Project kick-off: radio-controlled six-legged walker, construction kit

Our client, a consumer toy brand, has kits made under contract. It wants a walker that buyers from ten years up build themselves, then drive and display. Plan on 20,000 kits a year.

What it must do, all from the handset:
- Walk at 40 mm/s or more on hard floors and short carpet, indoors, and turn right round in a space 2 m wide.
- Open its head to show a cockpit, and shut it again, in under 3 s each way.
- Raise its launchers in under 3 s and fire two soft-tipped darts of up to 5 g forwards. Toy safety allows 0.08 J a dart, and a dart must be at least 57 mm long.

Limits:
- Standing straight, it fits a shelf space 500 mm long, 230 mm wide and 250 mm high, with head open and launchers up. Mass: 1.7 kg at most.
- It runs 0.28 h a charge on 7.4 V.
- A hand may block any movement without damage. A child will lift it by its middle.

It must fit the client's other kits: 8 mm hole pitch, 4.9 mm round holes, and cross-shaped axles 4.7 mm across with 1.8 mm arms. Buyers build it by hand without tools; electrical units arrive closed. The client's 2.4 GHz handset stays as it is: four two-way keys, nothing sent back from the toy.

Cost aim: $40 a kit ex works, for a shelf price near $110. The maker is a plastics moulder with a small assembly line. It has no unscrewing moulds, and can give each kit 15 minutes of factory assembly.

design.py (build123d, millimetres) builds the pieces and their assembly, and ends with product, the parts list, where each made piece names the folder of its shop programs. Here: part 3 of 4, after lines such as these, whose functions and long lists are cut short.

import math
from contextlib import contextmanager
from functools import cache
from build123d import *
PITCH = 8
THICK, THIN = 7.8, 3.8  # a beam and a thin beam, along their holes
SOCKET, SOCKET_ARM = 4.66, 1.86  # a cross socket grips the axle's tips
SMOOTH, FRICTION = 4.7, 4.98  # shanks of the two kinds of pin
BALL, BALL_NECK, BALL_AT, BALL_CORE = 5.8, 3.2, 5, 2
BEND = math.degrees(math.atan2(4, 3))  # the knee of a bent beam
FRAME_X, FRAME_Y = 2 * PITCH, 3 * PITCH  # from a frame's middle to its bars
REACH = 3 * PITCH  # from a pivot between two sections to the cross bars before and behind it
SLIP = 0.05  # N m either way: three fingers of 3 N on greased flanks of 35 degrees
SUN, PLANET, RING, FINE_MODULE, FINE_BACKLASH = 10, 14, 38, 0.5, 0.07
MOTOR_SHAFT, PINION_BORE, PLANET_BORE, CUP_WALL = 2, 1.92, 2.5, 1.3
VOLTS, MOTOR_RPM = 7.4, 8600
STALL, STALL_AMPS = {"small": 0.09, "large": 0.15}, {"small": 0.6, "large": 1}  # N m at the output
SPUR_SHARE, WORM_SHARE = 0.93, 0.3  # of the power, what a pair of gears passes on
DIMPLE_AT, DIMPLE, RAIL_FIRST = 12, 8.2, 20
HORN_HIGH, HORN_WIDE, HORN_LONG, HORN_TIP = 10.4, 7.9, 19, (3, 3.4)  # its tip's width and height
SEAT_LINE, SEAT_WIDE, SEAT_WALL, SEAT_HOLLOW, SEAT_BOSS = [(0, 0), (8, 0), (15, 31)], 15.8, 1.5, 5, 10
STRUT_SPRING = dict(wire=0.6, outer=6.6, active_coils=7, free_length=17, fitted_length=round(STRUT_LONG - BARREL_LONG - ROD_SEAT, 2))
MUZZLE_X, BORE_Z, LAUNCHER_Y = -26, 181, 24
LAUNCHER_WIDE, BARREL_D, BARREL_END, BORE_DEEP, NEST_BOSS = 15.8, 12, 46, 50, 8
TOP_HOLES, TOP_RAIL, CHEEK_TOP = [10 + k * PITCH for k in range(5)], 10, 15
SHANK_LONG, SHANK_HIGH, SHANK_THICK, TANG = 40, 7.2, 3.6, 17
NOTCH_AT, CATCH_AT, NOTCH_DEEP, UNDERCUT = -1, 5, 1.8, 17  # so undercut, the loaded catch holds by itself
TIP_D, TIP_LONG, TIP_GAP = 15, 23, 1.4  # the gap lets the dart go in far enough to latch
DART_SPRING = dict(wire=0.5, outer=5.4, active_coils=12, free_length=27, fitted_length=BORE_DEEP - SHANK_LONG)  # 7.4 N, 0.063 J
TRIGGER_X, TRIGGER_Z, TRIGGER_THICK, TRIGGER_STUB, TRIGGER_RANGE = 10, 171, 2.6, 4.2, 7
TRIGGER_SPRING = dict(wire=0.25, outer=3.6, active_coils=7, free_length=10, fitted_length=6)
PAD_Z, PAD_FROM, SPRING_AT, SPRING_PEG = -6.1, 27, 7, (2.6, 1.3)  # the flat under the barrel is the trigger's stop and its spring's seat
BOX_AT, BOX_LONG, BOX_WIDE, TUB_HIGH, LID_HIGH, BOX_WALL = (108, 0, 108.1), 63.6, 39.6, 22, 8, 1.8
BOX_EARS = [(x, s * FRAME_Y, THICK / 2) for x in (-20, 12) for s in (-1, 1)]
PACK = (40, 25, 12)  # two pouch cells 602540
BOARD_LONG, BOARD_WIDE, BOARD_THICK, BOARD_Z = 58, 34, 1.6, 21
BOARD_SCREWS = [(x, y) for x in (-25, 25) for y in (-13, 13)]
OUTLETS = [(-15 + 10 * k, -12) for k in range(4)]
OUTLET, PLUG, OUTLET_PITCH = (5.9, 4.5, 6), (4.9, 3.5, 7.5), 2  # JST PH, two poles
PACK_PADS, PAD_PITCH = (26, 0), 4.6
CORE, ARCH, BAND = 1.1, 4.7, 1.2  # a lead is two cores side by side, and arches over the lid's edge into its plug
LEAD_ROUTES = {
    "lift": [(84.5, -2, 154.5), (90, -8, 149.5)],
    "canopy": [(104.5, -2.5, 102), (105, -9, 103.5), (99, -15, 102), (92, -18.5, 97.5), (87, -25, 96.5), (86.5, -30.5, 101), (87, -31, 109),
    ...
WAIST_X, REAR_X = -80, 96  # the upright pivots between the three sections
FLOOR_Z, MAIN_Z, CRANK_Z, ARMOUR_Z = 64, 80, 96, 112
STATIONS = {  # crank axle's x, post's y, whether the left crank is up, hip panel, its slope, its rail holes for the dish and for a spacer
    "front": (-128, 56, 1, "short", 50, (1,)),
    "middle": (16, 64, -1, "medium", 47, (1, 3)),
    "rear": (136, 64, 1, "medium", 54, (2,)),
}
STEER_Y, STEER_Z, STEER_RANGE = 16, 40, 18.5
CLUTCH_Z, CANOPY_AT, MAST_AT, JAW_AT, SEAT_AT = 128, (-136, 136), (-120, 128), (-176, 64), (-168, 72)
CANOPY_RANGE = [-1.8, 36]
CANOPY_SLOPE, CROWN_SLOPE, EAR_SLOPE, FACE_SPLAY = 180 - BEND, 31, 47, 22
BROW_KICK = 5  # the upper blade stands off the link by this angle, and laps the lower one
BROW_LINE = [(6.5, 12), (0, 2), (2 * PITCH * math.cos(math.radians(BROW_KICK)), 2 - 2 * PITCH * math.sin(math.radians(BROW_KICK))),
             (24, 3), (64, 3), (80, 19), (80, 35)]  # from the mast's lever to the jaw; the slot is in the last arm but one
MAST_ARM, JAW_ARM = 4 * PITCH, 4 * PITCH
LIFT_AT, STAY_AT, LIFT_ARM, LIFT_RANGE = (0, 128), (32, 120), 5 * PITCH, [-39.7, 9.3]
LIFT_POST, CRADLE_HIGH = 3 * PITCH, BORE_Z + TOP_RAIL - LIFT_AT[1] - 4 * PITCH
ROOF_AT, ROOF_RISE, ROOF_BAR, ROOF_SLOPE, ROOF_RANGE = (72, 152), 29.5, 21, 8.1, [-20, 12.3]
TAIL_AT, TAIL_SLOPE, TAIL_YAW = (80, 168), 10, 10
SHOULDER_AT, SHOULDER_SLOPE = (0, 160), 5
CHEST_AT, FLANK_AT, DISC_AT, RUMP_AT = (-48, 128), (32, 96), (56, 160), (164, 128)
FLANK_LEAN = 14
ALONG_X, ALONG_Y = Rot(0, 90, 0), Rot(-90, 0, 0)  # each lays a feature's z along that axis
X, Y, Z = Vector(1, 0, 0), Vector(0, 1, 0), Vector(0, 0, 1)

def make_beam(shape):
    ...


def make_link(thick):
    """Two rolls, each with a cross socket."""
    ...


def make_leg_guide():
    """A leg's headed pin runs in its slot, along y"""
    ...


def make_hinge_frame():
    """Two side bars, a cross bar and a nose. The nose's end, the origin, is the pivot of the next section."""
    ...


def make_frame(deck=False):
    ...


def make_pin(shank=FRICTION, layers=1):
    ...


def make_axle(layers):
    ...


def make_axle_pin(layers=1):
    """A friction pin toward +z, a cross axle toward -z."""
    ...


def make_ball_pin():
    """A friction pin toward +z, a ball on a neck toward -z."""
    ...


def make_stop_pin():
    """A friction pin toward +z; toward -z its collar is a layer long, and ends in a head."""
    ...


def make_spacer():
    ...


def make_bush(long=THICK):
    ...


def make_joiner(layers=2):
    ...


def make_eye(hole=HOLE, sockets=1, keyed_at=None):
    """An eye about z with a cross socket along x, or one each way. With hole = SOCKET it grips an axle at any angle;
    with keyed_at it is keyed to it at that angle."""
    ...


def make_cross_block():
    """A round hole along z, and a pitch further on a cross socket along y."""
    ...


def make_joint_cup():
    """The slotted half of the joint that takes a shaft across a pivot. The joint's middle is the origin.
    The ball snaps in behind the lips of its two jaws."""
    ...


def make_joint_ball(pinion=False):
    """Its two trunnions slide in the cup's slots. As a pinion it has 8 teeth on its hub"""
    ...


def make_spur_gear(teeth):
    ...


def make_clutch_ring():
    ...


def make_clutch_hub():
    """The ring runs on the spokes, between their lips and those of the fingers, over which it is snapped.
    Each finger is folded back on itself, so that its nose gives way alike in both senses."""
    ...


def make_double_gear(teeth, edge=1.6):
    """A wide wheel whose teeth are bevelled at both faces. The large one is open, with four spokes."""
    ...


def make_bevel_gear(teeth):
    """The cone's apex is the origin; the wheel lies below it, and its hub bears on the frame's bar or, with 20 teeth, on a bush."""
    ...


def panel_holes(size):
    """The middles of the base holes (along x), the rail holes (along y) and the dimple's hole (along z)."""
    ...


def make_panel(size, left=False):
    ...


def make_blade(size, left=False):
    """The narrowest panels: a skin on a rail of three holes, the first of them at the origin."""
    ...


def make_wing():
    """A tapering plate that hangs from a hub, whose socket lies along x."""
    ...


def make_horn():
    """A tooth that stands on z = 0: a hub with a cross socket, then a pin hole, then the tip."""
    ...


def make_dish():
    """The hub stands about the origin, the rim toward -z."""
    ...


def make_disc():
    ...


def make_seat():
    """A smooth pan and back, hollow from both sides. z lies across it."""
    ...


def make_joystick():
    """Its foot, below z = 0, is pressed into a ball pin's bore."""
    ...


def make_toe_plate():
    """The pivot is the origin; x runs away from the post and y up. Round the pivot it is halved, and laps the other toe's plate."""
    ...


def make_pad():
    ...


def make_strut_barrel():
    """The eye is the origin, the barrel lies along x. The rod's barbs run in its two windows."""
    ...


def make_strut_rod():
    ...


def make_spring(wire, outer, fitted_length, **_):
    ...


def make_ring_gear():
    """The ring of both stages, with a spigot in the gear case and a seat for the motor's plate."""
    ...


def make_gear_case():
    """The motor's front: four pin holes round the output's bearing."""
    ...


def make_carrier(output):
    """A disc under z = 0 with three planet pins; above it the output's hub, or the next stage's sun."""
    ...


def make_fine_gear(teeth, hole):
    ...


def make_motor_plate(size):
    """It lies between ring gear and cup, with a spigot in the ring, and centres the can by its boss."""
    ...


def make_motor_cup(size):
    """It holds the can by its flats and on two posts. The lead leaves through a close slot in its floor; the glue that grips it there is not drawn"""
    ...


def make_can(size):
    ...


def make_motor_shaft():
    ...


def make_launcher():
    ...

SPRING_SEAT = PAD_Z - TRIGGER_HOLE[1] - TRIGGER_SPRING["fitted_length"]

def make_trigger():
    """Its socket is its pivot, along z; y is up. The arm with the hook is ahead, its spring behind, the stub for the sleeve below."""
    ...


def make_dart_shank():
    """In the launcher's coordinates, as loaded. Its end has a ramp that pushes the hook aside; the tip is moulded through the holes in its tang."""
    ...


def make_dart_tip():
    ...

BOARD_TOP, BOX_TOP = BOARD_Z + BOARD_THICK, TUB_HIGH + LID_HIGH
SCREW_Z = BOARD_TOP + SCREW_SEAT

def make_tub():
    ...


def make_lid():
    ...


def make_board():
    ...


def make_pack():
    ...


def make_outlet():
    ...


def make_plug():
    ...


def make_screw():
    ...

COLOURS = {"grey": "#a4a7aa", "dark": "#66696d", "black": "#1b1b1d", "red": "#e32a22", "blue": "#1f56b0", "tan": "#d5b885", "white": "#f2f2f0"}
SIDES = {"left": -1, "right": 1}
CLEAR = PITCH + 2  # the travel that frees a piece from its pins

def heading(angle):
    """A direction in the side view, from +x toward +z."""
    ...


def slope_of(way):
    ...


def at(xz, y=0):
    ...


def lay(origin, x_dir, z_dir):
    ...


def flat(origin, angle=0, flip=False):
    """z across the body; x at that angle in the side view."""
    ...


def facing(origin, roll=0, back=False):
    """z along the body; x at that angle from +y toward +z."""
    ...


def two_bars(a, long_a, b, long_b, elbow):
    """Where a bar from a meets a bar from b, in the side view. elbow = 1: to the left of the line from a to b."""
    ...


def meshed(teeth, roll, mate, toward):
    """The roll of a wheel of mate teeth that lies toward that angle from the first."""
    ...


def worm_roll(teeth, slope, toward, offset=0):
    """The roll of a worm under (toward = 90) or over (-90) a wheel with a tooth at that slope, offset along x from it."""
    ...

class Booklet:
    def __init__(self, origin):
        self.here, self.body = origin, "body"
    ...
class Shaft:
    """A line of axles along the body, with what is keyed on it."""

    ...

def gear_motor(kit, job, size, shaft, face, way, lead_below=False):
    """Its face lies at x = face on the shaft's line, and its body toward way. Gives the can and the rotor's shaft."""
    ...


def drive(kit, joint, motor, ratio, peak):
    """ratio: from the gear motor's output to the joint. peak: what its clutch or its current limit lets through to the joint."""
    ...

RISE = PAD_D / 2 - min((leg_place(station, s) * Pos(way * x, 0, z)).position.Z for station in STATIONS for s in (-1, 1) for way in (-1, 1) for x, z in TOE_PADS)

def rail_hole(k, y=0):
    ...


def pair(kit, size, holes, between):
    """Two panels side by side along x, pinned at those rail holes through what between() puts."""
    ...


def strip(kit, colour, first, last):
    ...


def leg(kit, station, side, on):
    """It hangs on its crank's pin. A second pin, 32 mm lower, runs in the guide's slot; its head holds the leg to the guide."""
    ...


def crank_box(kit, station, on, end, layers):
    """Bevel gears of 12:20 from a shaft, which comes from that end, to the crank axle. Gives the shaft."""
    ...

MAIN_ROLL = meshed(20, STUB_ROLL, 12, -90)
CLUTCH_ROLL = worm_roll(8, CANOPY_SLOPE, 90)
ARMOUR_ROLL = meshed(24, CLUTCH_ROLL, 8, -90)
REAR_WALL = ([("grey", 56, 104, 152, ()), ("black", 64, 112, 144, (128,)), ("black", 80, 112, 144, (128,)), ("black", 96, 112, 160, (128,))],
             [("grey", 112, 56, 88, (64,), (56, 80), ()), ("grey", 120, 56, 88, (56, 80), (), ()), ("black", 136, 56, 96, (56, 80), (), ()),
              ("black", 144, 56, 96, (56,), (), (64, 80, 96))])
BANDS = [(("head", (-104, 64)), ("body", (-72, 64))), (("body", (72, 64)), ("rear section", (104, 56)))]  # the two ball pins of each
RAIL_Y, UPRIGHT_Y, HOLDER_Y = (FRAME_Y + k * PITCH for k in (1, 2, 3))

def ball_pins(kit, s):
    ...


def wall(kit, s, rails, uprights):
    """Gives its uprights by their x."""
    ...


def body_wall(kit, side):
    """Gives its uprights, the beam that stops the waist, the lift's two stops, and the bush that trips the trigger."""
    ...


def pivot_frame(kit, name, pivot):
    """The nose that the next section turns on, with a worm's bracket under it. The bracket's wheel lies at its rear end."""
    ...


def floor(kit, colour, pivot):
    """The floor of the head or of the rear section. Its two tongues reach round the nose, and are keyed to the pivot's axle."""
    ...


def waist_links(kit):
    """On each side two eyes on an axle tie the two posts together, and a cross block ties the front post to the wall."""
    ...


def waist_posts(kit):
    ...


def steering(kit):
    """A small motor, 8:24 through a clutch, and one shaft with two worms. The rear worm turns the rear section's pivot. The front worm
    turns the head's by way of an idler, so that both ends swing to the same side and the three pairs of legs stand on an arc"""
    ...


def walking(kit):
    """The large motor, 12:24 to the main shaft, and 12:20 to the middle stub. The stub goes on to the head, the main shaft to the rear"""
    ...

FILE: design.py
def upper_deck(kit):
    """Two frames with the lift motor's post between them, and the battery's carriers. A small motor turns the upper shaft by 8:24"""
    upper = Shaft(kit, "upper shaft", "body", 0, ARMOUR_Z, ARMOUR_ROLL)
    output = Shaft(kit, "canopy output", "body", 0, CRANK_Z, meshed(24, ARMOUR_ROLL, 8, -90), 48)
    with kit.group("upper deck", -Y):
        kit.put("grey", "frame", Pos(0, 0, ARMOUR_Z), Z)
        kit.fix("grey", "tall tee", facing((LIFT_POST, 0, ARMOUR_Z)), X, long=(0, 2))
        kit.put("grey", "frame", Pos(2 * LIFT_POST, 0, ARMOUR_Z), X)
        for s in (-1, 1):
            start = Vector(LIFT_POST, s * FRAME_Y, ARMOUR_Z - PITCH)
            kit.beam("black", start, start + X * 12 * PITCH, -Z, pins=(1, 5))
    for s in (-1, 1):
        kit.fix("grey", "spacer", facing((40, s * 2 * PITCH, CRANK_Z)), X, long=(0,))
    kit.beam("grey", (48, -2 * PITCH, CRANK_Z), (48, 2 * PITCH, CRANK_Z), X)
    pinion = output.add("dark", "gear 8", 40, Z, travel=3 * CLEAR)
    output.axle(36, X, 3)
    kit.pins([(48, s * PITCH, CRANK_Z) for s in (-1, 1)], X)
    drive(kit, "canopy", gear_motor(kit, "canopy", "small", output, 52, X), 3 * 3 * 8, SLIP * 8 * WORM_SHARE)
    kit.geared(output.name, upper.name, -3, pinion, upper.add("grey", "gear 24", 40, Z))
    upper.add("grey", "bush", 56, Z)
    upper.add("grey", "joiner", -28, Z)
    upper.axle(-28, X, 13)
    upper.add("grey", "bush", 72, X)
    upper.axle(-28, -X, 3)
    upper.add("grey", "joiner", -52, -X)
    upper.axle(-52, -X, 3)
    upper.add("grey", "bush", -64, -X)
    upper.end_at(WAIST_X)
    return upper


def core(kit):
    """Frames and three of the gear trains, built onto the right wall. Gives the three shafts that cross the pivots."""
    pivot_frame(kit, "waist frame", WAIST_X)
    pivot_frame(kit, "rear frame", REAR_X)
    waist_links(kit)
    steering(kit)
    main, stub = walking(kit)
    waist_posts(kit)
    return main, stub, upper_deck(kit)

# ======== The rear section

def rear_wall(kit, side):
    with kit.group(f"{side} rear wall", Y * SIDES[side], 4 * CLEAR):
        wall(kit, SIDES[side], *REAR_WALL)


def rear_section(kit, main):
    x, name = STATIONS["rear"][0], "rear section"
    back = x + FRAME_X + PITCH
    with kit.group(name, X, 7 * CLEAR, body=name):
        rear_wall(kit, "right")
        with kit.group("rear floor", -Y):
            floor(kit, "black", REAR_X)
        for z in (MAIN_Z, CRANK_Z):
            kit.put("black", "frame", Pos(x, 0, z), -Y)
        shaft = Shaft(kit, "rear shaft", name, 0, MAIN_Z, MAIN_ROLL, x)
        shaft.axle(REAR_X + PITCH / 2, X, 8)
        shaft.add("grey", "bush", REAR_X + 2 * PITCH, -X)
        stub = crank_box(kit, "rear", name, 1, 3)
        wheel = stub.add("tan", "gear 20", back, X)
        kit.geared(stub.name, shaft.name, -12 / 20, wheel, shaft.add("black", "gear 12", back, X))
        kit.geared(shaft.name, main.name, 1, *main.carry_on(shaft))
        rear_wall(kit, "left")
        tops = [Vector(back, s * 2 * PITCH, RUMP_AT[1] - PITCH) for s in (-1, 1)]
        for top in tops:
            kit.beam("black", top, top - Z * 5 * PITCH, X, pins=(3, 5))
        kit.pins(tops, X)
        with kit.group("rump", X, place=Pos(at(RUMP_AT))):
            pair(kit, "short", (0, 1), strip(kit, "black", -2, 2))
    kit.axle((REAR_X, 0, FLOOR_Z + 1.5 * PITCH), -Z, 5, X, body=name)
    kit.hinge(name, "body", (REAR_X, 0, FLOOR_Z), Z)


# ======== The launchers and their lift. The darts clear the head when it is shut.
# The lift's last four degrees run the triggers' sleeves against two bushes and fire both darts, with 0.2 of its 0.36 N m

def lift_drive(kit):
    """A small motor, 8:24, and a worm over the wheel of the arms' axle."""
    shaft = Shaft(kit, "lift worm", "body", 0, LIFT_AT[1] + 2 * PITCH, worm_roll(24, BEND, -90))
    output = Shaft(kit, "lift output", "body", 0, shaft.z + 2 * PITCH, meshed(24, shaft.roll, 8, 90), LIFT_POST)
    kit.hinge("lift", "body", at(LIFT_AT), -Y, LIFT_RANGE)
    wheel = kit.put("grey", "gear 24", flat(at(LIFT_AT), BEND), Z, 2 * CLEAR, "lift")
    kit.put("grey", "worm box", Pos(at(LIFT_AT)), Z, 2 * CLEAR)
    kit.geared(shaft.name, "lift", 24, shaft.add("grey", "worm", LIFT_AT[0], Z), wheel)
    ring = shaft.clutch("grey", LIFT_POST - PITCH, Z)
    shaft.axle(LIFT_POST + PITCH / 2, -X, 5)
    kit.geared(output.name, shaft.name, -3, output.add("dark", "gear 8", LIFT_POST - PITCH, Z), ring)
    kit.pins([(LIFT_POST, 0, output.z + s * PITCH) for s in (-1, 1)], X)
    drive(kit, "lift", gear_motor(kit, "lift", "small", output, LIFT_POST + PITCH / 2, X, lead_below=True), 3 * 24, SLIP * 24 * WORM_SHARE)
    output.axle(LIFT_POST + 1.5 * PITCH, -X, 3)


def launcher(kit, side):
    """With its arm, dart and trigger. Gives the launcher, its arm and the sleeve that trips it."""
    out, dart, catch = Y * SIDES[side], f"{side} dart", f"{side} trigger"
    arm_end, stay_end = (at(p) + heading(BEND) * LIFT_ARM for p in (LIFT_AT, STAY_AT))
    muzzle, pivot = at((MUZZLE_X, BORE_Z)) + out * LAUNCHER_Y, at((TRIGGER_X, TRIGGER_Z)) + out * LAUNCHER_Y
    seat, floor = pivot + Vector(SPRING_AT, 0, SPRING_SEAT), muzzle + X * BORE_DEEP
    with kit.group(f"{side} launcher", -Y, PITCH + 0.1, body="cradle"):
        barrel = kit.put("dark", "launcher", Pos(muzzle), Z)
        kit.put("black", "cradle beam", flat(arm_end + out * LAUNCHER_Y - X * 3 * PITCH), X, 3 * CLEAR)
        for x in TOP_HOLES[2::2]:
            kit.axle(muzzle + Vector(x, 0, TOP_RAIL) - out * PITCH, out, 2, X)
        kit.fix("black", "hook beam", flat(arm_end + out * (LAUNCHER_Y - PITCH), flip=True), -out, pins=(1, 2))
        kit.pins([stay_end + out * (LAUNCHER_Y - PITCH)], out, "long axle pin", end=-1)
        kit.put("black", "bush", flat(stay_end + out * LAUNCHER_Y), out, 2 * CLEAR)
        kit.pins([arm_end + out * LAUNCHER_Y], out, "smooth pin")
        arm = kit.put("grey", "lever 6", flat(at(LIFT_AT) + out * RAIL_Y, BEND), out, body="lift")
        spring = kit.put("", "dart spring", facing(muzzle + X * SHANK_LONG), -X, BORE_DEEP + 2)
        with kit.group(dart, -X, SHANK_LONG + 2, Pos(muzzle), dart):
            shank = kit.put("dark", "dart shank", Pos(), X)
            tip = kit.put("dark", "dart tip", Pos(), -X, TIP_LONG)  # not pushed on, but moulded over the shank
        back = kit.put("", "trigger spring", Pos(seat), -Z)
        with kit.frame(body=catch):
            with kit.group(catch, -Z - X * math.tan(math.radians(UNDERCUT)), 2 * CLEAR, flat(pivot)):
                trigger = kit.put("dark", "trigger", Pos(), Z)
                collar = kit.put("red", "half bush", Pos(0, -TRIGGER_STUB - THIN / 2) * ALONG_Y, -Y, 2 * CLEAR)
                sleeve = kit.put("red", "long joiner", Pos(0, -TRIGGER_STUB - THIN - 1.5 * PITCH) * ALONG_Y, -Y)
            kit.axle(pivot - out * PITCH, out, 2, X)
    kit.joins += [[tip, shank, "overmould"], [trigger, collar, "press"], [trigger, sleeve, "press"]]
    kit.hinge(catch, "cradle", pivot, -Y, [0, TRIGGER_RANGE])
    kit.stops.append({"joint": catch, "at": 0, "between": [trigger, barrel]})
    kit.joints.append({"name": dart, "type": "slide", "on": "cradle", "moves": dart, "at": kit.spot(muzzle), "axis": [-1, 0, 0],
                       "range": [0, SHANK_LONG + 2], "comes_out": True, "after": {"lift": LIFT_RANGE[1]}, "holds_by": [trigger, shank]})
    kit.springs += [{"copy": spring, "from": ["cradle", kit.spot(floor)], "to": [dart, kit.spot(muzzle + X * SHANK_LONG)]},
                    {"copy": back, "from": ["cradle", kit.spot(seat + Z * TRIGGER_SPRING["fitted_length"])], "to": [catch, kit.spot(seat)]}]
    return barrel, arm, sleeve


def cradle(kit):
    """Both launchers, tied together above the lift's drive."""
    launchers = {"right": launcher(kit, "right")}
    lift_drive(kit)
    launchers["left"] = launcher(kit, "left")
    kit.axle(at((MUZZLE_X + TOP_HOLES[0], BORE_Z + TOP_RAIL), RAIL_Y), -Y, 8, X, "black", "cradle")
    kit.hinge("cradle", "lift", at(LIFT_AT) + heading(BEND) * LIFT_ARM, -Y)
    return launchers


# ======== The body's armour

def roof(kit, barrel, stop):
    """It lies on the launchers, and on its stop when they sink."""
    up, ahead = heading(90 - ROOF_SLOPE), heading(180 - ROOF_SLOPE)
    stem = Vector(-PITCH / 2, 0, -ROOF_RISE - PITCH)
    with kit.group("roof", Z, 3 * CLEAR, lay(at(ROOF_AT) + up * -stem.Z + ahead * -stem.X, ahead, up), "roof"):
        skin = pair(kit, "broad", (2, 7), strip(kit, "black", 2, 8))[0]
        for s in (1, -1):
            foot = stem + Y * s * UPRIGHT_Y
            kit.fix("black", "cross block", lay((stem.X, s * RAIL_Y, -PITCH), Y * s, X), -X, pins=(0,))
            kit.axle(foot + Z * 4.5 * PITCH, -Z, 4, X, "black")
            bar = foot + Z * ROOF_BAR
            kit.put("black", "tight eye", Pos(bar), -Z, 3 * CLEAR)
            kit.put("black", "half bush", Pos(foot + Z * 14), -Z, 2 * CLEAR)
            eye = kit.put("black", "eye", lay(foot, Z, Y), -Z)
            kit.axle(bar + X * PITCH / 2, X, 6, Z, "black")
            for reach in (2.5, 4.5):
                kit.put("black", "joiner", facing(bar + X * reach * PITCH), X, 4 * CLEAR)
            kit.put("red", "wing", lay(bar + X * 6 * PITCH, -X, Y), X, 4 * CLEAR)
    for s in (-1, 1):
        kit.pins([at(ROOF_AT, s * UPRIGHT_Y)], Y * s, "smooth pin")
        top = at(ROOF_AT, s * HOLDER_Y)
        kit.beam("black", top, top - Z * 2 * PITCH, Y * s, pins=(1, 2))
    kit.hinge("roof", "body", at(ROOF_AT), -Y, ROOF_RANGE)
    kit.stops.append({"joint": "roof", "at": ROOF_RANGE[1], "between": [eye, stop]})
    kit.followers.append({"joint": "roof", "between": [skin, barrel], "toward": 1})


def tail(kit):
    """Its sides swing out by hand, to reach the switch and the plugs. With its axle drawn it comes off, and frees the battery's lid."""
    axle = at(TAIL_AT)
    with kit.group("tail", Z, 3 * CLEAR, lay(axle, heading(TAIL_SLOPE), heading(90 + TAIL_SLOPE))):
        top, stems = Vector(1.5 * PITCH, 0, 2 * PITCH), (4 * PITCH, 7 * PITCH)
        kit.put("red", "frame", Pos(5 * PITCH, 0, 0) * Rot(0, 0, 90), Z)
        with kit.group("spine", Z, 2 * CLEAR):
            kit.put("black", "beam 11", flat(top + rail_hole(-2)), Y)
            for s in (-1, 1):
                for x in stems:
                    kit.fix("red", "keyed tee", flat((x, s * PITCH, top.Z), flip=True), Y * s, pins=(1 + s,))
        for x, layers in zip(stems, (6, 5)):
            kit.axle((x, layers * PITCH / 2, 0), -Y, layers, X)
        for side, s in SIDES.items():
            out, length = Y * s, X.rotate(Axis.Z, -s * TAIL_YAW)
            kit.put("red", "half bush", flat((stems[0], s * 22, 0)), out)
            kit.panel("long", top + out * 2 * PITCH, X, out, Z, out, pins=(3, 6))
            hinge = Vector(3 * PITCH, s * 4 * PITCH, 0)
            kit.pins([hinge - out * 2 * PITCH], out, "axle pin", end=-1)
            kit.put("red", "eye", lay(hinge, -out, Z), out)
            with kit.group(f"{side} tail side", -Z, place=lay(hinge - Z * PITCH - length * RAIL_FIRST, length, Z)):
                kit.panel("broad", (0, 0, 0), X, -Z, out, Z)
                kit.pins([rail_hole(0)], Z)
                kit.beam("red", rail_hole(2) + Z * PITCH, rail_hole(4) + Z * PITCH, Z, pins=(0, 2))
                kit.panel("fin", rail_hole(5) + Z * PITCH, X, Z, out, Z, pins=(0, 2))
        kit.pins([(2 * PITCH, s * PITCH, 0) for s in (-1, 1)], -X, "axle pin", end=-1)
        kit.put("black", "angled eye", [flat((0, s * PITCH, 0)) for s in (-1, 1)], -X)
    with kit.group("aerial", Z):
        kit.put("black", "tight eye", flat(axle, 90), Z)
        kit.axle(axle + Z * PITCH / 2, Z, 4, X, "blue")
        kit.put("black", "half bush", Pos(axle + Z * 14), Z, 3 * CLEAR)
        kit.put("black", "joiner", Pos(axle + Z * 3 * PITCH), Z, 3 * CLEAR)
    kit.axle(axle + Y * (RAIL_Y + PITCH / 2), -Y, 9, X)


def chest(kit):
    origin, bar = at(CHEST_AT), at(CHEST_AT) + Vector(2 * PITCH, 0, 2 * PITCH)
    for s in (-1, 1):
        kit.fix("grey", "hook beam", lay(bar + Vector(PITCH, s * PITCH, 0), -Z, X * s), -X, pins=(4, 5))
    kit.beam("grey", bar - Y * 2 * PITCH, bar + Y * 2 * PITCH, -X, pins=(1, 3))
    kit.pins([bar + Y * s * 2 * PITCH for s in (-1, 1)], -X)
    with kit.group("chest", -X):
        kit.panel("short", origin - Y * PITCH / 2, -Y, Z, -X, Y)
        kit.beam("black", origin + X * PITCH, origin + X * PITCH + Z * 2 * PITCH, Y, long=(0, 1))
        kit.panel("short", origin + Y * PITCH / 2, Y, Z, -X, Y)


def side_armour(kit, side):
    s = SIDES[side]
    out, length, up = Y * s, heading(SHOULDER_SLOPE), heading(90 + SHOULDER_SLOPE)
    origin = at(SHOULDER_AT, s * HOLDER_Y) - length * RAIL_FIRST
    kit.pins([at(SHOULDER_AT, s * UPRIGHT_Y)], out)
    with kit.group(f"{side} shoulder", out):
        kit.panel("long", origin, length, out, up, out)
        kit.put("blue", "axle pin", lay(origin, Y, length), -length)
        joint = origin - length * 1.5 * PITCH
        kit.put("red", "eye", flat(joint, SHOULDER_SLOPE), -length)
        joint -= out * PITCH
        kit.fix("red", "eye", flat(joint, -90), -out, pins=(0,))
        kit.put("blue", "axle pin", lay(joint - Z * 1.5 * PITCH, X, -Z), -Z)
        bar = joint - Z * 2 * PITCH
        kit.beam("red", bar + X * PITCH, bar - X * PITCH, -Z)
        kit.panel("medium", bar + X * PITCH + out * PITCH - Z * PITCH / 2, -Z, -X, out, -Z, pins=(1,))
    hinge, down, face = at(FLANK_AT, s * HOLDER_Y), -Z.rotate(Axis.X, s * FLANK_LEAN), out.rotate(Axis.X, s * FLANK_LEAN)
    kit.pins([hinge + (Z - out) * PITCH], out, "axle pin", end=-1)
    with kit.group(f"{side} flank", out):
        kit.put("black", "cross block", lay(hinge, Z, X), out)
        kit.pins([hinge], X)
        kit.panel("flank", hinge + X * PITCH / 2 + face * PITCH - down * 3 * PITCH, X, down, face, X)
    kit.pins([at(DISC_AT, s * UPRIGHT_Y)], out, "long axle pin", "grey", end=-1)
    kit.put("black", "bush", flat(at(DISC_AT, s * HOLDER_Y)), out, 2 * CLEAR)
    kit.put("black", "disc", flat(at(DISC_AT, s * (HOLDER_Y + PITCH)), flip=s > 0), out)


def battery_box(kit):
    """It stands on the middle section's two carriers, under the tail; the rear section swings below it."""
    ears = [Vector(BOX_AT) + Vector(p) for p in BOX_EARS]
    kit.pins([(ear.X, ear.Y, ARMOUR_Z - PITCH) for ear in ears], Z)
    with kit.group("battery box", Z, place=Pos(BOX_AT)):
        tub = kit.put("grey", "battery tub", Pos(), Z)
        pack = kit.put("", "battery", Pos(0, 0, BOX_WALL), Z, TUB_HIGH + 2)
        with kit.group("receiver", Z):
            board = kit.put("", "receiver board", Pos(0, 0, BOARD_Z), Z)
            outlets = kit.put("", "motor socket", [Pos(x, y, BOARD_TOP) for x, y in OUTLETS], Z)
        kit.put("dark", "battery lid", Pos(), Z)
        kit.put("", "lid screw", [Pos(x, y, SCREW_Z) for x, y in BOARD_SCREWS], Z, 2 * CLEAR)
        plugs = kit.put("", "motor plug", [Pos(x, y, BOARD_TOP + 1.5) for x, y in OUTLETS], Z)
    kit.joins += [[pack, tub, "glue"], *([outlet, board, "solder"] for outlet in outlets), *([*both, "press"] for both in zip(plugs, outlets))]


# ======== The head

HEAD_X = STATIONS["front"][0]
MAST_SLOPE = meshed(20, CANOPY_SLOPE, 16, slope_of(at(MAST_AT) - at(CANOPY_AT))) % (360 / 16) + 135
BROW_TOP, BROW_REACH = at(MAST_AT) + heading(MAST_SLOPE) * MAST_ARM, at(BROW_LINE[-1]) - at(BROW_LINE[0])
BROW_FOOT = two_bars(BROW_TOP, BROW_REACH.length, at(JAW_AT), JAW_ARM, -1)
BROW_SLOPE, JAW_SLOPE = slope_of(BROW_FOOT - BROW_TOP) - slope_of(BROW_REACH), slope_of(BROW_FOOT - at(JAW_AT))
JAW = lay(at(JAW_AT), heading(JAW_SLOPE), heading(JAW_SLOPE + 90))  # x is the face's upward direction when it is shut, z its forward one


def head_wall(kit, side):
    s, x = SIDES[side], MAST_AT[0]
    out, y = Y * s, s * RAIL_Y
    with kit.group(f"{side} head wall", out):
        kit.beam("grey", at(JAW_AT, y), (WAIST_X - REACH, y, FLOOR_Z), out)
        kit.beam("grey", (x, y, FLOOR_Z + PITCH), at(MAST_AT, y), out)
        kit.pins([(x + k * PITCH, y, FLOOR_Z) for k in (0, 1)], out, "long pin", end=-1)
        kit.fix("grey", "hook beam", flat((x, s * UPRIGHT_Y, CRANK_Z), -90), out, pins=(1, 3), blue=(2,))
        kit.pins([(x, y, CRANK_Z)], -out)
        ball_pins(kit, s)
    kit.beam("grey", (HEAD_X - 2 * PITCH, y, FLOOR_Z + PITCH), (HEAD_X, y, FLOOR_Z + PITCH), out)


def cockpit(kit):
    """The floor, with the seat on four cross blocks and the joystick beside it. Gives the side beams, whose ends stop the waist and the jaw."""
    toe, corner, rest = (at(SEAT_AT) + at(p) for p in SEAT_LINE)
    floor(kit, "grey", WAIST_X)
    beams = {s: kit.beam("grey", toe + Y * s * FRAME_Y, (WAIST_X - 2 * PITCH, s * FRAME_Y, toe.Z), Z, pins=(4, 8)) for s in (-1, 1)}
    bar = toe - Z * PITCH
    kit.beam("grey", bar - Y * FRAME_Y, bar + Y * FRAME_Y, -Z, pins=(0, 6))
    kit.pins([bar + Y * s * 2 * PITCH for s in (-1, 1)], Z)
    with kit.group("seat", Z):
        kit.put("dark", "seat", flat(toe), Z)
        for socket_at in (corner, rest):
            kit.axle(socket_at + Y * 2.5 * PITCH, -Y, 5, X)
        for s in (-1, 1):
            kit.put("grey", "half bush", [flat(p + Y * s * 10) for p in (corner, rest)], Y * s, 2 * CLEAR)
            for colour, p in (("dark", corner), ("black", rest)):
                kit.put(colour, "cross block", lay(p - X * PITCH + Y * s * 2 * PITCH, X, Z), Y * s)
    base = corner + Y * FRAME_Y
    ball, = kit.pins([base], Z, "ball pin", "red", end=-1)
    kit.joins.append([kit.put("black", "joystick", Pos(base + Z * (PITCH / 2 + BALL_AT + BALL / 2)), Z), ball, "press"])
    return beams


def head_gears(kit, stub, upper):
    """The front cranks; and from the upper shaft, 8:24 through the white clutch wheel to the worm under the canopy.
    Gives the worm's shaft, the worm, and the post that stops the open crown."""
    kit.put("dark", "frame", Pos(HEAD_X, 0, CRANK_Z), Z)
    front = crank_box(kit, "front", "head", 1, 5)
    front.add("grey", "bush", HEAD_X + FRAME_X + PITCH, X, travel=3 * CLEAR)
    kit.geared(front.name, stub.name, 1, *stub.carry_on(front))
    neck = Shaft(kit, "neck shaft", "head", 0, ARMOUR_Z, ARMOUR_ROLL, HEAD_X)
    clutch, worm_x, wheel_x = Shaft(kit, "clutch shaft", "head", 0, CLUTCH_Z, CLUTCH_ROLL, HEAD_X), CANOPY_AT[0], WAIST_X - PITCH
    with kit.group("neck", Z):
        kit.put("dark", "frame", Pos(HEAD_X, 0, ARMOUR_Z), Z)
        for s in (-1, 1):
            kit.pins([(x, s * FRAME_Y, ARMOUR_Z) for x in (worm_x, MAST_AT[0])], -Y * s, "long pin", end=-1)
            kit.put("red", "yoke", flat((worm_x, s * 2 * PITCH, ARMOUR_Z)), -Y * s)
        kit.put("blue", "long pin", [facing((HEAD_X + FRAME_X - PITCH / 2, s * PITCH, ARMOUR_Z)) for s in (-1, 1)], -X, 2 * PITCH + 0.5)
        kit.fix("dark", "tee beam", facing((HEAD_X - FRAME_X - PITCH, 0, ARMOUR_Z)), -X, pins=(0, 2))
        post = kit.put("dark", "neck tee", facing((HEAD_X + PITCH, 0, ARMOUR_Z)), -X)
        kit.put("dark", "tee beam", facing((HEAD_X + FRAME_X + PITCH, 0, ARMOUR_Z)), X)
        worm = clutch.add("grey", "worm", worm_x, Z)
        for s in (-1, 1):
            clutch.add("grey", "half bush", worm_x + s * 10, Z)
        clutch.axle(worm_x - 2.5 * PITCH, X, 9)
        clutch.add("red", "bush", wheel_x - PITCH, X)
        neck.add("grey", "half bush", HEAD_X + 2, -Z)
        neck.axle(HEAD_X - PITCH / 2, X, 6)
        neck.add("grey", "bush", wheel_x - PITCH, X)
        wheel = clutch.clutch("white", wheel_x, X)
        pinion, cup = upper.carry_on(neck, "joint pinion")
        kit.geared(neck.name, clutch.name, -3, pinion, wheel)
        kit.geared(upper.name, neck.name, 1, cup, pinion)
    for s in (-1, 1):
        kit.beam("grey", (worm_x, s * RAIL_Y, MAIN_Z), (worm_x, s * RAIL_Y, ARMOUR_Z), Y * s, pins=(2,))
        kit.pins([(HEAD_X, s * FRAME_Y, ARMOUR_Z)], Y * s)
        kit.put("grey", "beam 5", flat((HEAD_X, s * RAIL_Y, MAIN_Z), 90), Y * s, 3 * CLEAR)
    return clutch, worm, post


def head(kit, stub, upper, walls):
    with kit.group("head", -X, 3 * CLEAR, body="head"):
        head_wall(kit, "right")
        with kit.group("cockpit", -Y):
            beams = cockpit(kit)
        with kit.group("head gears", -Y):
            clutch, worm, post = head_gears(kit, stub, upper)
        head_wall(kit, "left")
        arms = jaw(kit)
        wheels, spine = canopy(kit, clutch, worm)
        for side in SIDES:
            brow(kit, side)
            mast(kit, side, wheels[side])
            cheek(kit, side)
    kit.axle((WAIST_X, 0, FLOOR_Z + 1.5 * PITCH), -Z, 5, X, body="head")
    kit.hinge("head", "body", (WAIST_X, 0, FLOOR_Z), Z, [-STEER_RANGE, STEER_RANGE])
    kit.stops += [{"joint": "head", "at": -s * STEER_RANGE, "between": [beams[s], walls[side]["waist"]]} for side, s in SIDES.items()]
    kit.stops += [{"joint": "canopy", "at": end, "between": stop} for end, stop in zip(CANOPY_RANGE, ([spine, post], [arms[-1], beams[-1]]))]


def canopy(kit, clutch, worm):
    """Forehead and crown on two forked levers. Gives the wheels that swing the masts the other way, and the crown's spine."""
    axle, lever, ahead, up = at(CANOPY_AT), heading(CANOPY_SLOPE), heading(180 - CROWN_SLOPE), heading(90 - CROWN_SLOPE)
    kit.hinge("canopy", "head", axle, -Y, CANOPY_RANGE)
    with kit.frame(body="canopy"):
        kit.geared(clutch.name, "canopy", -8, worm, kit.put("dark", "gear 8", flat(axle, CANOPY_SLOPE), Z))
        wheels = {side: kit.put("tan", "gear 20", flat(axle + Y * s * FRAME_Y, CANOPY_SLOPE), Z, 2 * CLEAR) for side, s in SIDES.items()}
        with kit.group("canopy", Z, 2 * CLEAR):
            forehead, crown = lay(axle + lever * 4 * PITCH - X * PITCH / 2, -X, Z), lay(axle + up * 4 * PITCH - ahead * RAIL_FIRST, ahead, up)
            halves = ((forehead, "medium", (0, 2)), (crown, "crown", (0, 3)))
            kit.put("red", "fork lever", flat(axle + Y * PITCH, CANOPY_SLOPE), Y)
            kit.pins([axle + arm * k * PITCH + Y * PITCH for arm in (lever, up) for k in (2, 3)], -Y, "long pin", "black")
            kit.put("black", "bent beam", forehead * flat(rail_hole(2), 180), -Y, 2 * CLEAR)
            spine = kit.put("black", "angle beam", crown * flat(rail_hole(4), 180), -Y, 2 * CLEAR)
            kit.put("red", "fork lever", flat(axle - Y * PITCH, CANOPY_SLOPE), -Y)
            for place, size, holes in halves:
                with kit.frame(place):
                    kit.put("blue", "long pin", [lay(rail_hole(k, PITCH / 2), X, -Y) for k in holes], Y, 2 * CLEAR)
                    for out in (-Y, Y):
                        kit.panel(size, out * PITCH, X, out, Z, out)
        kit.axle(axle + Y * (FRAME_Y + PITCH / 2), -Y, 7, lever)
    return wheels, spine


def face_plate(kit, side, dimple):
    """With the horn on its base."""
    s = SIDES[side]
    down, across = -X.rotate(Axis.Z, -s * FACE_SPLAY), Y.rotate(Axis.Z, -s * FACE_SPLAY) * s
    x, y, z = panel_holes("small")[2]
    with kit.group(f"{side} face plate", Z, place=lay(dimple - down * x - across * y - Z * z, down, Z)):
        kit.panel("small", (0, 0, 0), X, Y * -s, Z, Z)
        root = Vector(0, -s * 2 * PITCH, -PITCH)
        kit.pins([root + X * PITCH / 2 + Y * s * PITCH], -X)
        kit.put("red", "horn", lay(root - X * 0.1, Y * s, -X), -X)
        kit.axle(root + X * (2 * PITCH - HORN_HIGH - 0.2), -X, 2, Y)


def jaw(kit):
    """Two arms, and on the axle between them a tee that carries face plates, nose and mouth. The chin hangs from the mouth. Gives the arms."""
    tie, bar = Vector(JAW_ARM, 0, 2 * PITCH), Vector(JAW_ARM - PITCH, 0, 3 * PITCH)
    mouth = Vector(0, 0, bar.Z + PITCH)
    with kit.group("jaw", -X, 2 * CLEAR, JAW, "jaw"):
        kit.axle(tie + Y * (FRAME_Y + PITCH / 2), -Y, 7, X, "black")
        kit.put("black", "long joiner", flat(tie), Y, 5 * CLEAR)
        arms = {}
        for s in (-1, 1):
            kit.put("red", "cross block", lay(tie - X * PITCH + Y * s * 2 * PITCH, X, Z), Y * s, 2 * CLEAR)
            arms[s] = kit.put("red", "jaw beam", flat(Y * s * FRAME_Y), Y * s)
        kit.fix("red", "wide tee", lay(bar, Y, Z), Z, pins=(1, 5))
        kit.fix("red", "twin eye", lay(mouth + X * PITCH, Y, Z), Z, blue=(0,))
        kit.pins([mouth - Z * PITCH], Z, colour="blue")
        with kit.group("mouth", Z):
            slants = {s: (Y * s).rotate(Axis.Z, s * BEND / 2) for s in (-1, 1)}
            kit.put("red", "short bent beam", lay(mouth + slants[-1] * 2 * PITCH, -slants[-1], Z), Z)
            for s in (-1, 1):
                corner, inward = mouth + slants[s] * 2 * PITCH, slants[-s]
                kit.pins([corner], -Z, colour="blue")
                kit.panel("small", corner - Z * PITCH - inward * RAIL_FIRST, inward, -Z, inward.cross(Z) * s, -Z)
        for side, s in SIDES.items():
            kit.pins([bar + Y * s * FRAME_Y], Z)
            face_plate(kit, side, bar + Y * s * FRAME_Y + Z * PITCH)
    kit.axle(at(JAW_AT, RAIL_Y + PITCH / 2), -Y, 9, heading(JAW_SLOPE), "tan", "jaw")
    kit.hinge("jaw", "head", at(JAW_AT), -Y)
    return arms


def cheek(kit, side):
    """A panel on the end of the jaw's arm, with a beam along its tall edge."""
    out, (x, y, z) = Y * SIDES[side], panel_holes("small")[2]
    dimple = Vector(JAW_ARM, 0, 3 * PITCH) + out * RAIL_Y
    origin = dimple - X * x - Z * y - out * z
    with kit.frame(JAW, "jaw"):
        kit.pins([dimple - out * PITCH], out)
        with kit.group(f"{side} cheek", out):
            kit.panel("small", origin, X, Z, out, out)
            top = origin + rail_hole(1) - Z * PITCH
            kit.beam("red", top, top - X * 5 * PITCH, -Z, pins=(0, 1))


def brow(kit, side):
    """The slotted link from the mast's lever to the jaw, under two lapped blades."""
    out, name, down, inward = Y * SIDES[side], f"{side} brow", heading(BROW_SLOPE), heading(BROW_SLOPE + 90)
    spot = lambda x, y: BROW_TOP + down * (x - BROW_LINE[0][0]) + inward * (y - BROW_LINE[0][1]) + out * RAIL_Y
    with kit.group(name, out, 2 * CLEAR, body=name):
        kit.put("red", "long bent beam", flat(spot(0, 0), BROW_SLOPE), out)
        for start, slope in ((spot(*BROW_LINE[4]) - down * 3 * PITCH, BROW_SLOPE), (spot(*BROW_LINE[1]), BROW_SLOPE - BROW_KICK)):
            kit.panel("blade", start + out * PITCH, heading(slope), out, heading(slope - 90), out, pins=(2,), blue=(0,))
        kit.pins([BROW_FOOT + out * RAIL_Y], -out, "long axle pin", "grey", end=-1)
    kit.put("black", "bush", flat(BROW_FOOT + out * 2 * PITCH), -out, body=name)


def mast(kit, side, wheel):
    """Its lever draws the face shut by the brow; the ear stands on it, inside the lever."""
    name, out, axle, length, across = f"{side} mast", Y * SIDES[side], at(MAST_AT), heading(EAR_SLOPE), heading(EAR_SLOPE + 90)
    kit.hinge(name, "head", axle, -Y)
    kit.hinge(f"{side} brow", name, BROW_TOP + out * RAIL_Y, Y)
    kit.loop(f"{side} brow", "jaw", BROW_FOOT + out * RAIL_Y, Y)
    with kit.frame(body=name):
        kit.geared(name, "canopy", -20 / 16, kit.put("grey", "gear 16", flat(axle + out * FRAME_Y, MAST_SLOPE), X, 2 * CLEAR), wheel)
        kit.axle(axle + out * 1.5 * PITCH, out, 5, heading(MAST_SLOPE))
        with kit.group(f"{side} ear", out, 2 * CLEAR, Pos(axle + out * UPRIGHT_Y)):
            kit.put("black", "tight eye", flat((0, 0, 0), EAR_SLOPE), out)
            kit.axle(length * PITCH / 2, length, 2, Y, "black")
            kit.put("black", "thin link", lay(length * 1.75 * PITCH, across, length), length)
            root = length * 2 * PITCH + across * PITCH
            kit.put("black", "axle pin", lay(root, Y, length), length)
            kit.panel("short", root, length, across, out, length)
            middle = root - length * PITCH / 2 + (across - out) * PITCH
            kit.fix("black", "twin eye", lay(middle, across, length), -length, pins=(0,))
            kit.axle(middle - across * PITCH / 2, -across, 3, Y, "black")
            kit.put("black", "joiner", lay(middle - across * 2.5 * PITCH, Y, across), -across, 3 * CLEAR)
        kit.put("tan", "long axle pin", lay(BROW_TOP + out * (RAIL_Y + PITCH / 2), heading(MAST_SLOPE), -out), out)
        kit.put("red", "bush", flat(BROW_TOP + out * UPRIGHT_Y, MAST_SLOPE), out, 2 * CLEAR)
        kit.put("red", "lever 5", flat(axle + out * HOLDER_Y, MAST_SLOPE), out)


def build():
    kit = Booklet(Pos(0, 0, RISE))
    walls = {"right": body_wall(kit, "right")}
    main, stub, upper = core(kit)
    launchers = cradle(kit)
    walls["left"] = body_wall(kit, "left")
    (barrel, arm, _), right = launchers["right"], walls["right"]
    kit.stops += [{"joint": "lift", "at": end, "between": stop} for end, stop in zip(LIFT_RANGE, (right["under"], [arm, right["ahead"]]))]
    kit.followers += [{"joint": f"{side} trigger", "between": [launchers[side][2], walls[side]["trip"]], "toward": -1} for side in SIDES]
    kit.axle(at(LIFT_AT, UPRIGHT_Y + PITCH / 2), -Y, 11, heading(BEND), body="lift")
    battery_box(kit)
    rear_section(kit, main)
    tail(kit)
    roof(kit, barrel, right["uprights"][ROOF_AT[0] - PITCH])
    chest(kit)
    for side in SIDES:
        side_armour(kit, side)
    head(kit, stub, upper, walls)
    for side in SIDES:
        for station, on in zip(STATIONS, ("head", "body", "rear section")):
            leg(kit, station, side, on)
    return kit


def core_of(lead, side, pole):
    """One core of a flat lead: it keeps to its side of the lead's middle line, and spreads to its pole at both ends."""
    core = []
    for k, (body, point, way) in enumerate(lead):
        side = (side - Vector(way) * side.dot(Vector(way))).normalized()
        if k == len(lead) - 1:
            side = X * math.copysign(1, side.X)
        apart = OUTLET_PITCH if k in (0, len(lead) - 1) else CORE + 0.1
        core.append([body, [round(v, 2) for v in Vector(point) + side * pole * apart / 2], way])
    return core


def cables(kit):
    """Each motor's lead runs inside the walls to its plug, the lift's from above and the others up the battery box's left side. All four stay on the middle section."""
    def run(body, *points):
        """Each point takes its direction from its two neighbours."""
        spots = [Vector(p) for p in points]
        return [[body, kit.spot(b), kit.way((c - a).normalized())] for a, b, c in zip(spots, spots[1:], spots[2:])]

    leads = []
    for (job, route), (x, y) in zip(LEAD_ROUTES.items(), OUTLETS):
        top = Vector(BOX_AT) + Vector(x, y, BOARD_TOP + 1.5 + PLUG[2])
        body, start, way, across = kit.terminals[job]
        out = Vector(start) - Z * RISE + Vector(way) * 3
        arch = [] if job == "lift" else [(top - Y * 2 * ARCH, Z), (top + (Z - Y) * ARCH, Y)]
        ending = [*arch, (top, -Z)]
        through = [[body, start, way], [body, kit.spot(out), way], *run(body, out, *route, ending[0][0]),
                   *([body, kit.spot(point), kit.way(toward)] for point, toward in ending)]
        leads += [{"d": CORE, "finish": "black rubber", "through": core_of(through, Vector(across), s)} for s in (-1, 1)]
    for k, colour in enumerate(("black", "white", "red"), -1):  # the pack's minus, the tap between its cells, and its plus
        with kit.frame(Pos(BOX_AT) * Pos(0, k * PAD_PITCH, 0)):
            leads.append({"d": CORE, "finish": f"{colour} rubber", "through": [
                ["body", kit.spot((PACK[0] / 2, 0, BOX_WALL + PACK[2] / 2)), [1, 0, 0]], ["body", kit.spot((*PACK_PADS, BOARD_Z)), [0, 0, 1]]]})
    for s in (-1, 1):
        for (first, a), (second, b) in BANDS:
            for up in (-1, 1):
                reach, y = BALL_NECK / 2 + BAND / 2, s * (RAIL_Y + PITCH / 2 + 1.5)
                leads.append({"d": BAND, "finish": "white rubber", "through": [
                    [first, kit.spot(at(a, y) - X * reach), [0, 0, up]], [first, kit.spot(at(a, y) + Z * up * reach), [1, 0, 0]],
                    [second, kit.spot(at(b, y) + Z * up * reach), [1, 0, 0]], [second, kit.spot(at(b, y) + X * reach), [0, 0, -up]]]})
    return leads


BOUGHT = {
    **{f"{size} motor {part}": {"bought": f"small brushed DC motor {frame}, {VOLTS} V, {MOTOR_RPM} rpm, {STALL_AMPS[size]} A stalled, knurled shaft",
                                "material": "steel", "finish": "zinc steel", "grams": grams}
       for size, frame, can in (("small", 130, 17), ("large", 280, 40)) for part, grams in (("can", can), ("shaft", 0.2))},
    "battery": {"bought": "lithium pouch pack of two cells 602540, 7.4 V, 0.55 Ah, with protection board and thermistor", "finish": "blue plastic", "grams": 27},
    "motor socket": {"bought": "JST PH board socket B2B-PH-K, 2 A", "material": "PA6", "finish": "white plastic", "grams": 0.2},
    "motor plug": {"bought": "JST PH plug PHR-2, 2 A", "material": "PA6", "finish": "black plastic", "grams": 0.2},
    "lid screw": {"bought": "TAPPING 2.2x9.5"},
}
MATERIALS = {  # by the first of these words in a shape's name; the rest is ABS
    "spring": "spring steel", "worm box": "ABS", "worm bracket": "ABS", "board": "FR4", "pad": "TPE", "dart tip": "TPE",
    **dict.fromkeys(("gear 8", "gear 20", "joint pinion", "worm", "planet"), "PA6"),
    **dict.fromkeys(("pin", "axle", "gear", "clutch", "joint", "carrier", "motor", "strut rod", "trigger"), "acetal (POM)"),
}


def material_of(shape):
    return next((material for word, material in MATERIALS.items() if word in shape), "ABS")


def entry(piece, shape):
    colour = COLOURS.get(piece.split()[0].lower())
    finish = f"{colour} plastic" if colour else "spring steel" if "spring" in shape else "green plastic"
    return BOUGHT.get(shape) or {"folder": shape.replace(" ", "_"), "material": material_of(shape), "finish": finish}


if __name__ == "__main__":
    kit = build()
    assembly = Compound(children=[
        *[place * make_beam("angle beam") for place in kit.places["Black angle beam"]],  # Black angle beam
        *[place * make_eye(keyed_at=TAIL_SLOPE) for place in kit.places["Black angled eye"]],  # Black angled eye
        *[place * make_axle(2) for place in kit.places["Black axle 2"]],  # Black axle 2
        *[place * make_axle(2) for place in kit.places["Blue axle 2"]],  # Blue axle 2
        *[place * make_axle(2) for place in kit.places["Grey axle 2"]],  # Grey axle 2
        *[place * make_axle(3) for place in kit.places["Black axle 3"]],  # Black axle 3
        *[place * make_axle(3) for place in kit.places["Grey axle 3"]],  # Grey axle 3
        *[place * make_axle(4) for place in kit.places["Black axle 4"]],  # Black axle 4
        *[place * make_axle(4) for place in kit.places["Blue axle 4"]],  # Blue axle 4
        *[place * make_axle(4) for place in kit.places["Grey axle 4"]],  # Grey axle 4
        *[place * make_axle(5) for place in kit.places["Grey axle 5"]],  # Grey axle 5
        *[place * make_axle(6) for place in kit.places["Black axle 6"]],  # Black axle 6
        *[place * make_axle(6) for place in kit.places["Grey axle 6"]],  # Grey axle 6

        *[place * make_axle(7) for place in kit.places["Black axle 7"]],  # Black axle 7
        *[place * make_axle(7) for place in kit.places["Grey axle 7"]],  # Grey axle 7
        *[place * make_axle(8) for place in kit.places["Black axle 8"]],  # Black axle 8
        *[place * make_axle(8) for place in kit.places["Grey axle 8"]],  # Grey axle 8
        *[place * make_axle(9) for place in kit.places["Grey axle 9"]],  # Grey axle 9
        *[place * make_axle(9) for place in kit.places["Tan axle 9"]],  # Tan axle 9
        *[place * make_axle(11) for place in kit.places["Grey axle 11"]],  # Grey axle 11
        *[place * make_axle(13) for place in kit.places["Grey axle 13"]],  # Grey axle 13
        *[place * make_axle(15) for place in kit.places["Grey axle 15"]],  # Grey axle 15
        *[place * make_axle_pin() for place in kit.places["Black axle pin"]],  # Black axle pin
        *[place * make_axle_pin() for place in kit.places["Blue axle pin"]],  # Blue axle pin
        *[place * make_axle_pin() for place in kit.places["Grey axle pin"]],  # Grey axle pin
        *[place * make_ball_pin() for place in kit.places["Black ball pin"]],  # Black ball pin
        *[place * make_ball_pin() for place in kit.places["Red ball pin"]],  # Red ball pin
        *[place * make_pack() for place in kit.places["Battery"]],  # Battery
        *[place * make_lid() for place in kit.places["Dark battery lid"]],  # Dark battery lid
        *[place * make_tub() for place in kit.places["Grey battery tub"]],  # Grey battery tub
        *[place * make_beam("beam 2") for place in kit.places["Grey beam 2"]],  # Grey beam 2
        *[place * make_beam("beam 3") for place in kit.places["Black beam 3"]],  # Black beam 3
        *[place * make_beam("beam 3") for place in kit.places["Dark beam 3"]],  # Dark beam 3
        *[place * make_beam("beam 3") for place in kit.places["Grey beam 3"]],  # Grey beam 3
        *[place * make_beam("beam 3") for place in kit.places["Red beam 3"]],  # Red beam 3
        *[place * make_beam("beam 5") for place in kit.places["Black beam 5"]],  # Black beam 5
        *[place * make_beam("beam 5") for place in kit.places["Grey beam 5"]],  # Grey beam 5
        *[place * make_beam("beam 6") for place in kit.places["Black beam 6"]],  # Black beam 6
        *[place * make_beam("beam 6") for place in kit.places["Grey beam 6"]],  # Grey beam 6
        *[place * make_beam("beam 6") for place in kit.places["Red beam 6"]],  # Red beam 6
        *[place * make_beam("beam 7") for place in kit.places["Black beam 7"]],  # Black beam 7
        *[place * make_beam("beam 7") for place in kit.places["Grey beam 7"]],  # Grey beam 7
        *[place * make_beam("beam 8") for place in kit.places["Grey beam 8"]],  # Grey beam 8
        *[place * make_beam("beam 9") for place in kit.places["Black beam 9"]],  # Black beam 9
        *[place * make_beam("beam 9") for place in kit.places["Grey beam 9"]],  # Grey beam 9
        *[place * make_beam("beam 10") for place in kit.places["Grey beam 10"]],  # Grey beam 10
        *[place * make_beam("beam 11") for place in kit.places["Black beam 11"]],  # Black beam 11
        *[place * make_beam("beam 11") for place in kit.places["Grey beam 11"]],  # Grey beam 11
        *[place * make_beam("beam 13") for place in kit.places["Black beam 13"]],  # Black beam 13
        *[place * make_beam("beam 13") for place in kit.places["Grey beam 13"]],  # Grey beam 13
        *[place * make_beam("beam 15") for place in kit.places["Grey beam 15"]],  # Grey beam 15
        *[place * make_beam("bent beam") for place in kit.places["Black bent beam"]],  # Black bent beam
        *[place * make_bevel_gear(12) for place in kit.places["Dark bevel gear 12"]],  # Dark bevel gear 12
        *[place * make_bevel_gear(20) for place in kit.places["Tan bevel gear 20"]],  # Tan bevel gear 20
        *[place * make_blade("blade", left=True) for place in kit.places["Red blade left"]],  # Red blade left
        *[place * make_blade("blade") for place in kit.places["Red blade right"]],  # Red blade right
        *[place * make_panel("broad", left=True) for place in kit.places["Red broad panel left"]],  # Red broad panel left
        *[place * make_panel("broad") for place in kit.places["Red broad panel right"]],  # Red broad panel right
        *[place * make_bush() for place in kit.places["Black bush"]],  # Black bush
        *[place * make_bush() for place in kit.places["Grey bush"]],  # Grey bush
        *[place * make_bush() for place in kit.places["Red bush"]],  # Red bush
        *[place * make_clutch_hub() for place in kit.places["Grey clutch hub"]],  # Grey clutch hub
        *[place * make_clutch_hub() for place in kit.places["White clutch hub"]],  # White clutch hub
        *[place * make_clutch_ring() for place in kit.places["Grey clutch ring"]],  # Grey clutch ring
        *[place * make_clutch_ring() for place in kit.places["White clutch ring"]],  # White clutch ring
        *[place * make_beam("cradle beam") for place in kit.places["Black cradle beam"]],  # Black cradle beam
        *[place * make_beam("crank") for place in kit.places["Black crank"]],  # Black crank
        *[place * make_cross_block() for place in kit.places["Black cross block"]],  # Black cross block
        *[place * make_cross_block() for place in kit.places["Dark cross block"]],  # Dark cross block
        *[place * make_cross_block() for place in kit.places["Grey cross block"]],  # Grey cross block
        *[place * make_cross_block() for place in kit.places["Red cross block"]],  # Red cross block
        *[place * make_panel("crown", left=True) for place in kit.places["Red crown panel left"]],  # Red crown panel left
        *[place * make_panel("crown") for place in kit.places["Red crown panel right"]],  # Red crown panel right
        *[place * make_dart_shank() for place in kit.places["Dark dart shank"]],  # Dark dart shank
        *[place * make_spring(**DART_SPRING) for place in kit.places["Dart spring"]],  # Dart spring
        *[place * make_dart_tip() for place in kit.places["Dark dart tip"]],  # Dark dart tip
        *[place * make_frame(deck=True) for place in kit.places["Black deck frame"]],  # Black deck frame
        *[place * make_frame(deck=True) for place in kit.places["Grey deck frame"]],  # Grey deck frame
        *[place * make_disc() for place in kit.places["Black disc"]],  # Black disc
        *[place * make_dish() for place in kit.places["Black dish"]],  # Black dish
        *[place * make_eye() for place in kit.places["Black eye"]],  # Black eye
        *[place * make_eye() for place in kit.places["Grey eye"]],  # Grey eye
        *[place * make_eye() for place in kit.places["Red eye"]],  # Red eye
        *[place * make_blade("fin", left=True) for place in kit.places["Red fin left"]],  # Red fin left
        *[place * make_blade("fin") for place in kit.places["Red fin right"]],  # Red fin right
        *[place * make_panel("flank", left=True) for place in kit.places["Red flank panel left"]],  # Red flank panel left
        *[place * make_panel("flank") for place in kit.places["Red flank panel right"]],  # Red flank panel right
        *[place * make_beam("fork lever") for place in kit.places["Red fork lever"]],  # Red fork lever
        *[place * make_frame() for place in kit.places["Black frame"]],  # Black frame
        *[place * make_frame() for place in kit.places["Dark frame"]],  # Dark frame
        *[place * make_frame() for place in kit.places["Grey frame"]],  # Grey frame
        *[place * make_frame() for place in kit.places["Red frame"]],  # Red frame
        *[place * make_spur_gear(8) for place in kit.places["Dark gear 8"]],  # Dark gear 8
        *[place * make_double_gear(12) for place in kit.places["Black gear 12"]],  # Black gear 12
        *[place * make_double_gear(12) for place in kit.places["Tan gear 12"]],  # Tan gear 12
        *[place * make_spur_gear(16) for place in kit.places["Grey gear 16"]],  # Grey gear 16
        *[place * make_double_gear(20) for place in kit.places["Tan gear 20"]],  # Tan gear 20
        *[place * make_spur_gear(24) for place in kit.places["Grey gear 24"]],  # Grey gear 24
        *[place * make_gear_case() for place in kit.places["Grey gear case"]],  # Grey gear case
        *[place * make_bush(THIN) for place in kit.places["Black half bush"]],  # Black half bush
        *[place * make_bush(THIN) for place in kit.places["Grey half bush"]],  # Grey half bush
        *[place * make_bush(THIN) for place in kit.places["Red half bush"]],  # Red half bush
        *[place * make_hinge_frame() for place in kit.places["Grey hinge frame"]],  # Grey hinge frame
        *[place * make_beam("hook beam") for place in kit.places["Black hook beam"]],  # Black hook beam
        *[place * make_beam("hook beam") for place in kit.places["Grey hook beam"]],  # Grey hook beam
        *[place * make_horn() for place in kit.places["Red horn"]],  # Red horn
        *[place * make_beam("jaw beam") for place in kit.places["Red jaw beam"]],  # Red jaw beam
        *[place * make_joiner() for place in kit.places["Black joiner"]],  # Black joiner
        *[place * make_joiner() for place in kit.places["Grey joiner"]],  # Grey joiner
        *[place * make_joint_ball() for place in kit.places["Grey joint ball"]],  # Grey joint ball
        *[place * make_joint_cup() for place in kit.places["Grey joint cup"]],  # Grey joint cup
        *[place * make_joint_ball(pinion=True) for place in kit.places["Grey joint pinion"]],  # Grey joint pinion
        *[place * make_joystick() for place in kit.places["Black joystick"]],  # Black joystick
        *[place * make_beam("keyed tee") for place in kit.places["Red keyed tee"]],  # Red keyed tee
        *[place * make_beam("keyed tongue") for place in kit.places["Grey keyed tongue"]],  # Grey keyed tongue
        *[place * make_can("large") for place in kit.places["Large motor can"]],  # Large motor can
        *[place * make_motor_cup("large") for place in kit.places["Dark large motor cup"]],  # Dark large motor cup
        *[place * make_motor_plate("large") for place in kit.places["Dark large motor plate"]],  # Dark large motor plate
        *[place * make_motor_shaft() for place in kit.places["Large motor shaft"]],  # Large motor shaft
        *[place * make_launcher() for place in kit.places["Dark launcher"]],  # Dark launcher
        *[place * make_leg_guide() for place in kit.places["Grey leg guide"]],  # Grey leg guide
        *[place * make_beam("lever 5") for place in kit.places["Red lever 5"]],  # Red lever 5
        *[place * make_beam("lever 6") for place in kit.places["Black lever 6"]],  # Black lever 6
        *[place * make_beam("lever 6") for place in kit.places["Grey lever 6"]],  # Grey lever 6
        *[place * make_screw() for place in kit.places["Lid screw"]],  # Lid screw
        *[place * make_link(THICK) for place in kit.places["Black link"]],  # Black link
        *[place * make_axle_pin(2) for place in kit.places["Blue long axle pin"]],  # Blue long axle pin
        *[place * make_axle_pin(2) for place in kit.places["Grey long axle pin"]],  # Grey long axle pin
        *[place * make_axle_pin(2) for place in kit.places["Tan long axle pin"]],  # Tan long axle pin
        *[place * make_beam("long bent beam") for place in kit.places["Red long bent beam"]],  # Red long bent beam
        *[place * make_joiner(3) for place in kit.places["Black long joiner"]],  # Black long joiner
        *[place * make_joiner(3) for place in kit.places["Red long joiner"]],  # Red long joiner
        *[place * make_panel("long", left=True) for place in kit.places["Red long panel left"]],  # Red long panel left
        *[place * make_panel("long") for place in kit.places["Red long panel right"]],  # Red long panel right
        *[place * make_pin(layers=2) for place in kit.places["Black long pin"]],  # Black long pin
        *[place * make_pin(layers=2) for place in kit.places["Blue long pin"]],  # Blue long pin
        *[place * make_beam("long tee") for place in kit.places["Dark long tee"]],  # Dark long tee
        *[place * make_beam("long tee") for place in kit.places["Grey long tee"]],  # Grey long tee
        *[place * make_panel("medium", left=True) for place in kit.places["Red medium panel left"]],  # Red medium panel left
        *[place * make_panel("medium") for place in kit.places["Red medium panel right"]],  # Red medium panel right
        *[place * make_plug() for place in kit.places["Motor plug"]],  # Motor plug
        *[place * make_outlet() for place in kit.places["Motor socket"]],  # Motor socket
        *[place * make_beam("neck tee") for place in kit.places["Dark neck tee"]],  # Dark neck tee
        *[place * make_carrier(output=True) for place in kit.places["Red output carrier"]],  # Red output carrier
        *[place * make_pad() for place in kit.places["Black pad"]],  # Black pad
        *[place * make_pin() for place in kit.places["Black pin"]],  # Black pin
        *[place * make_pin() for place in kit.places["Blue pin"]],  # Blue pin
        *[place * make_pin() for place in kit.places["Tan pin"]],  # Tan pin
        *[place * make_fine_gear(SUN, PINION_BORE) for place in kit.places["White pinion"]],  # White pinion
        *[place * make_fine_gear(PLANET, PLANET_BORE) for place in kit.places["White planet"]],  # White planet
        *[place * make_beam("post") for place in kit.places["Black post"]],  # Black post
        *[place * make_board() for place in kit.places["Receiver board"]],  # Receiver board
        *[place * make_ring_gear() for place in kit.places["Grey ring gear"]],  # Grey ring gear
        *[place * make_seat() for place in kit.places["Dark seat"]],  # Dark seat
        *[place * make_beam("short bent beam") for place in kit.places["Red short bent beam"]],  # Red short bent beam
        *[place * make_panel("short", left=True) for place in kit.places["Red short panel left"]],  # Red short panel left
        *[place * make_panel("short") for place in kit.places["Red short panel right"]],  # Red short panel right
        *[place * make_can("small") for place in kit.places["Small motor can"]],  # Small motor can
        *[place * make_motor_cup("small") for place in kit.places["Dark small motor cup"]],  # Dark small motor cup
        *[place * make_motor_plate("small") for place in kit.places["Dark small motor plate"]],  # Dark small motor plate
        *[place * make_motor_shaft() for place in kit.places["Small motor shaft"]],  # Small motor shaft
        *[place * make_panel("small", left=True) for place in kit.places["Red small panel left"]],  # Red small panel left
        *[place * make_panel("small") for place in kit.places["Red small panel right"]],  # Red small panel right
        *[place * make_pin(SMOOTH) for place in kit.places["Grey smooth pin"]],  # Grey smooth pin
        *[place * make_spacer() for place in kit.places["Grey spacer"]],  # Grey spacer
        *[place * make_beam("step beam") for place in kit.places["Black step beam"]],  # Black step beam
        *[place * make_stop_pin() for place in kit.places["Tan stop pin"]],  # Tan stop pin
        *[place * make_strut_barrel() for place in kit.places["Red strut barrel"]],  # Red strut barrel
        *[place * make_strut_rod() for place in kit.places["Black strut rod"]],  # Black strut rod
        *[place * make_spring(**STRUT_SPRING) for place in kit.places["Strut spring"]],  # Strut spring
        *[place * make_carrier(output=False) for place in kit.places["White sun carrier"]],  # White sun carrier
        *[place * make_beam("tall tee") for place in kit.places["Grey tall tee"]],  # Grey tall tee
        *[place * make_beam("tee beam") for place in kit.places["Black tee beam"]],  # Black tee beam
        *[place * make_beam("tee beam") for place in kit.places["Dark tee beam"]],  # Dark tee beam
        *[place * make_beam("tee beam") for place in kit.places["Grey tee beam"]],  # Grey tee beam
        *[place * make_link(THIN) for place in kit.places["Black thin link"]],  # Black thin link
        *[place * make_eye(SOCKET) for place in kit.places["Black tight eye"]],  # Black tight eye
        *[place * make_toe_plate() for place in kit.places["Black toe plate"]],  # Black toe plate
        *[place * make_beam("tongue") for place in kit.places["Grey tongue"]],  # Grey tongue
        *[place * make_trigger() for place in kit.places["Dark trigger"]],  # Dark trigger
        *[place * make_spring(**TRIGGER_SPRING) for place in kit.places["Trigger spring"]],  # Trigger spring
        *[place * make_eye(sockets=2) for place in kit.places["Black twin eye"]],  # Black twin eye
        *[place * make_eye(sockets=2) for place in kit.places["Red twin eye"]],  # Red twin eye
        *[place * make_beam("waist beam") for place in kit.places["Grey waist beam"]],  # Grey waist beam
        *[place * make_beam("wide tee") for place in kit.places["Red wide tee"]],  # Red wide tee
        *[place * make_wing() for place in kit.places["Red wing"]],  # Red wing
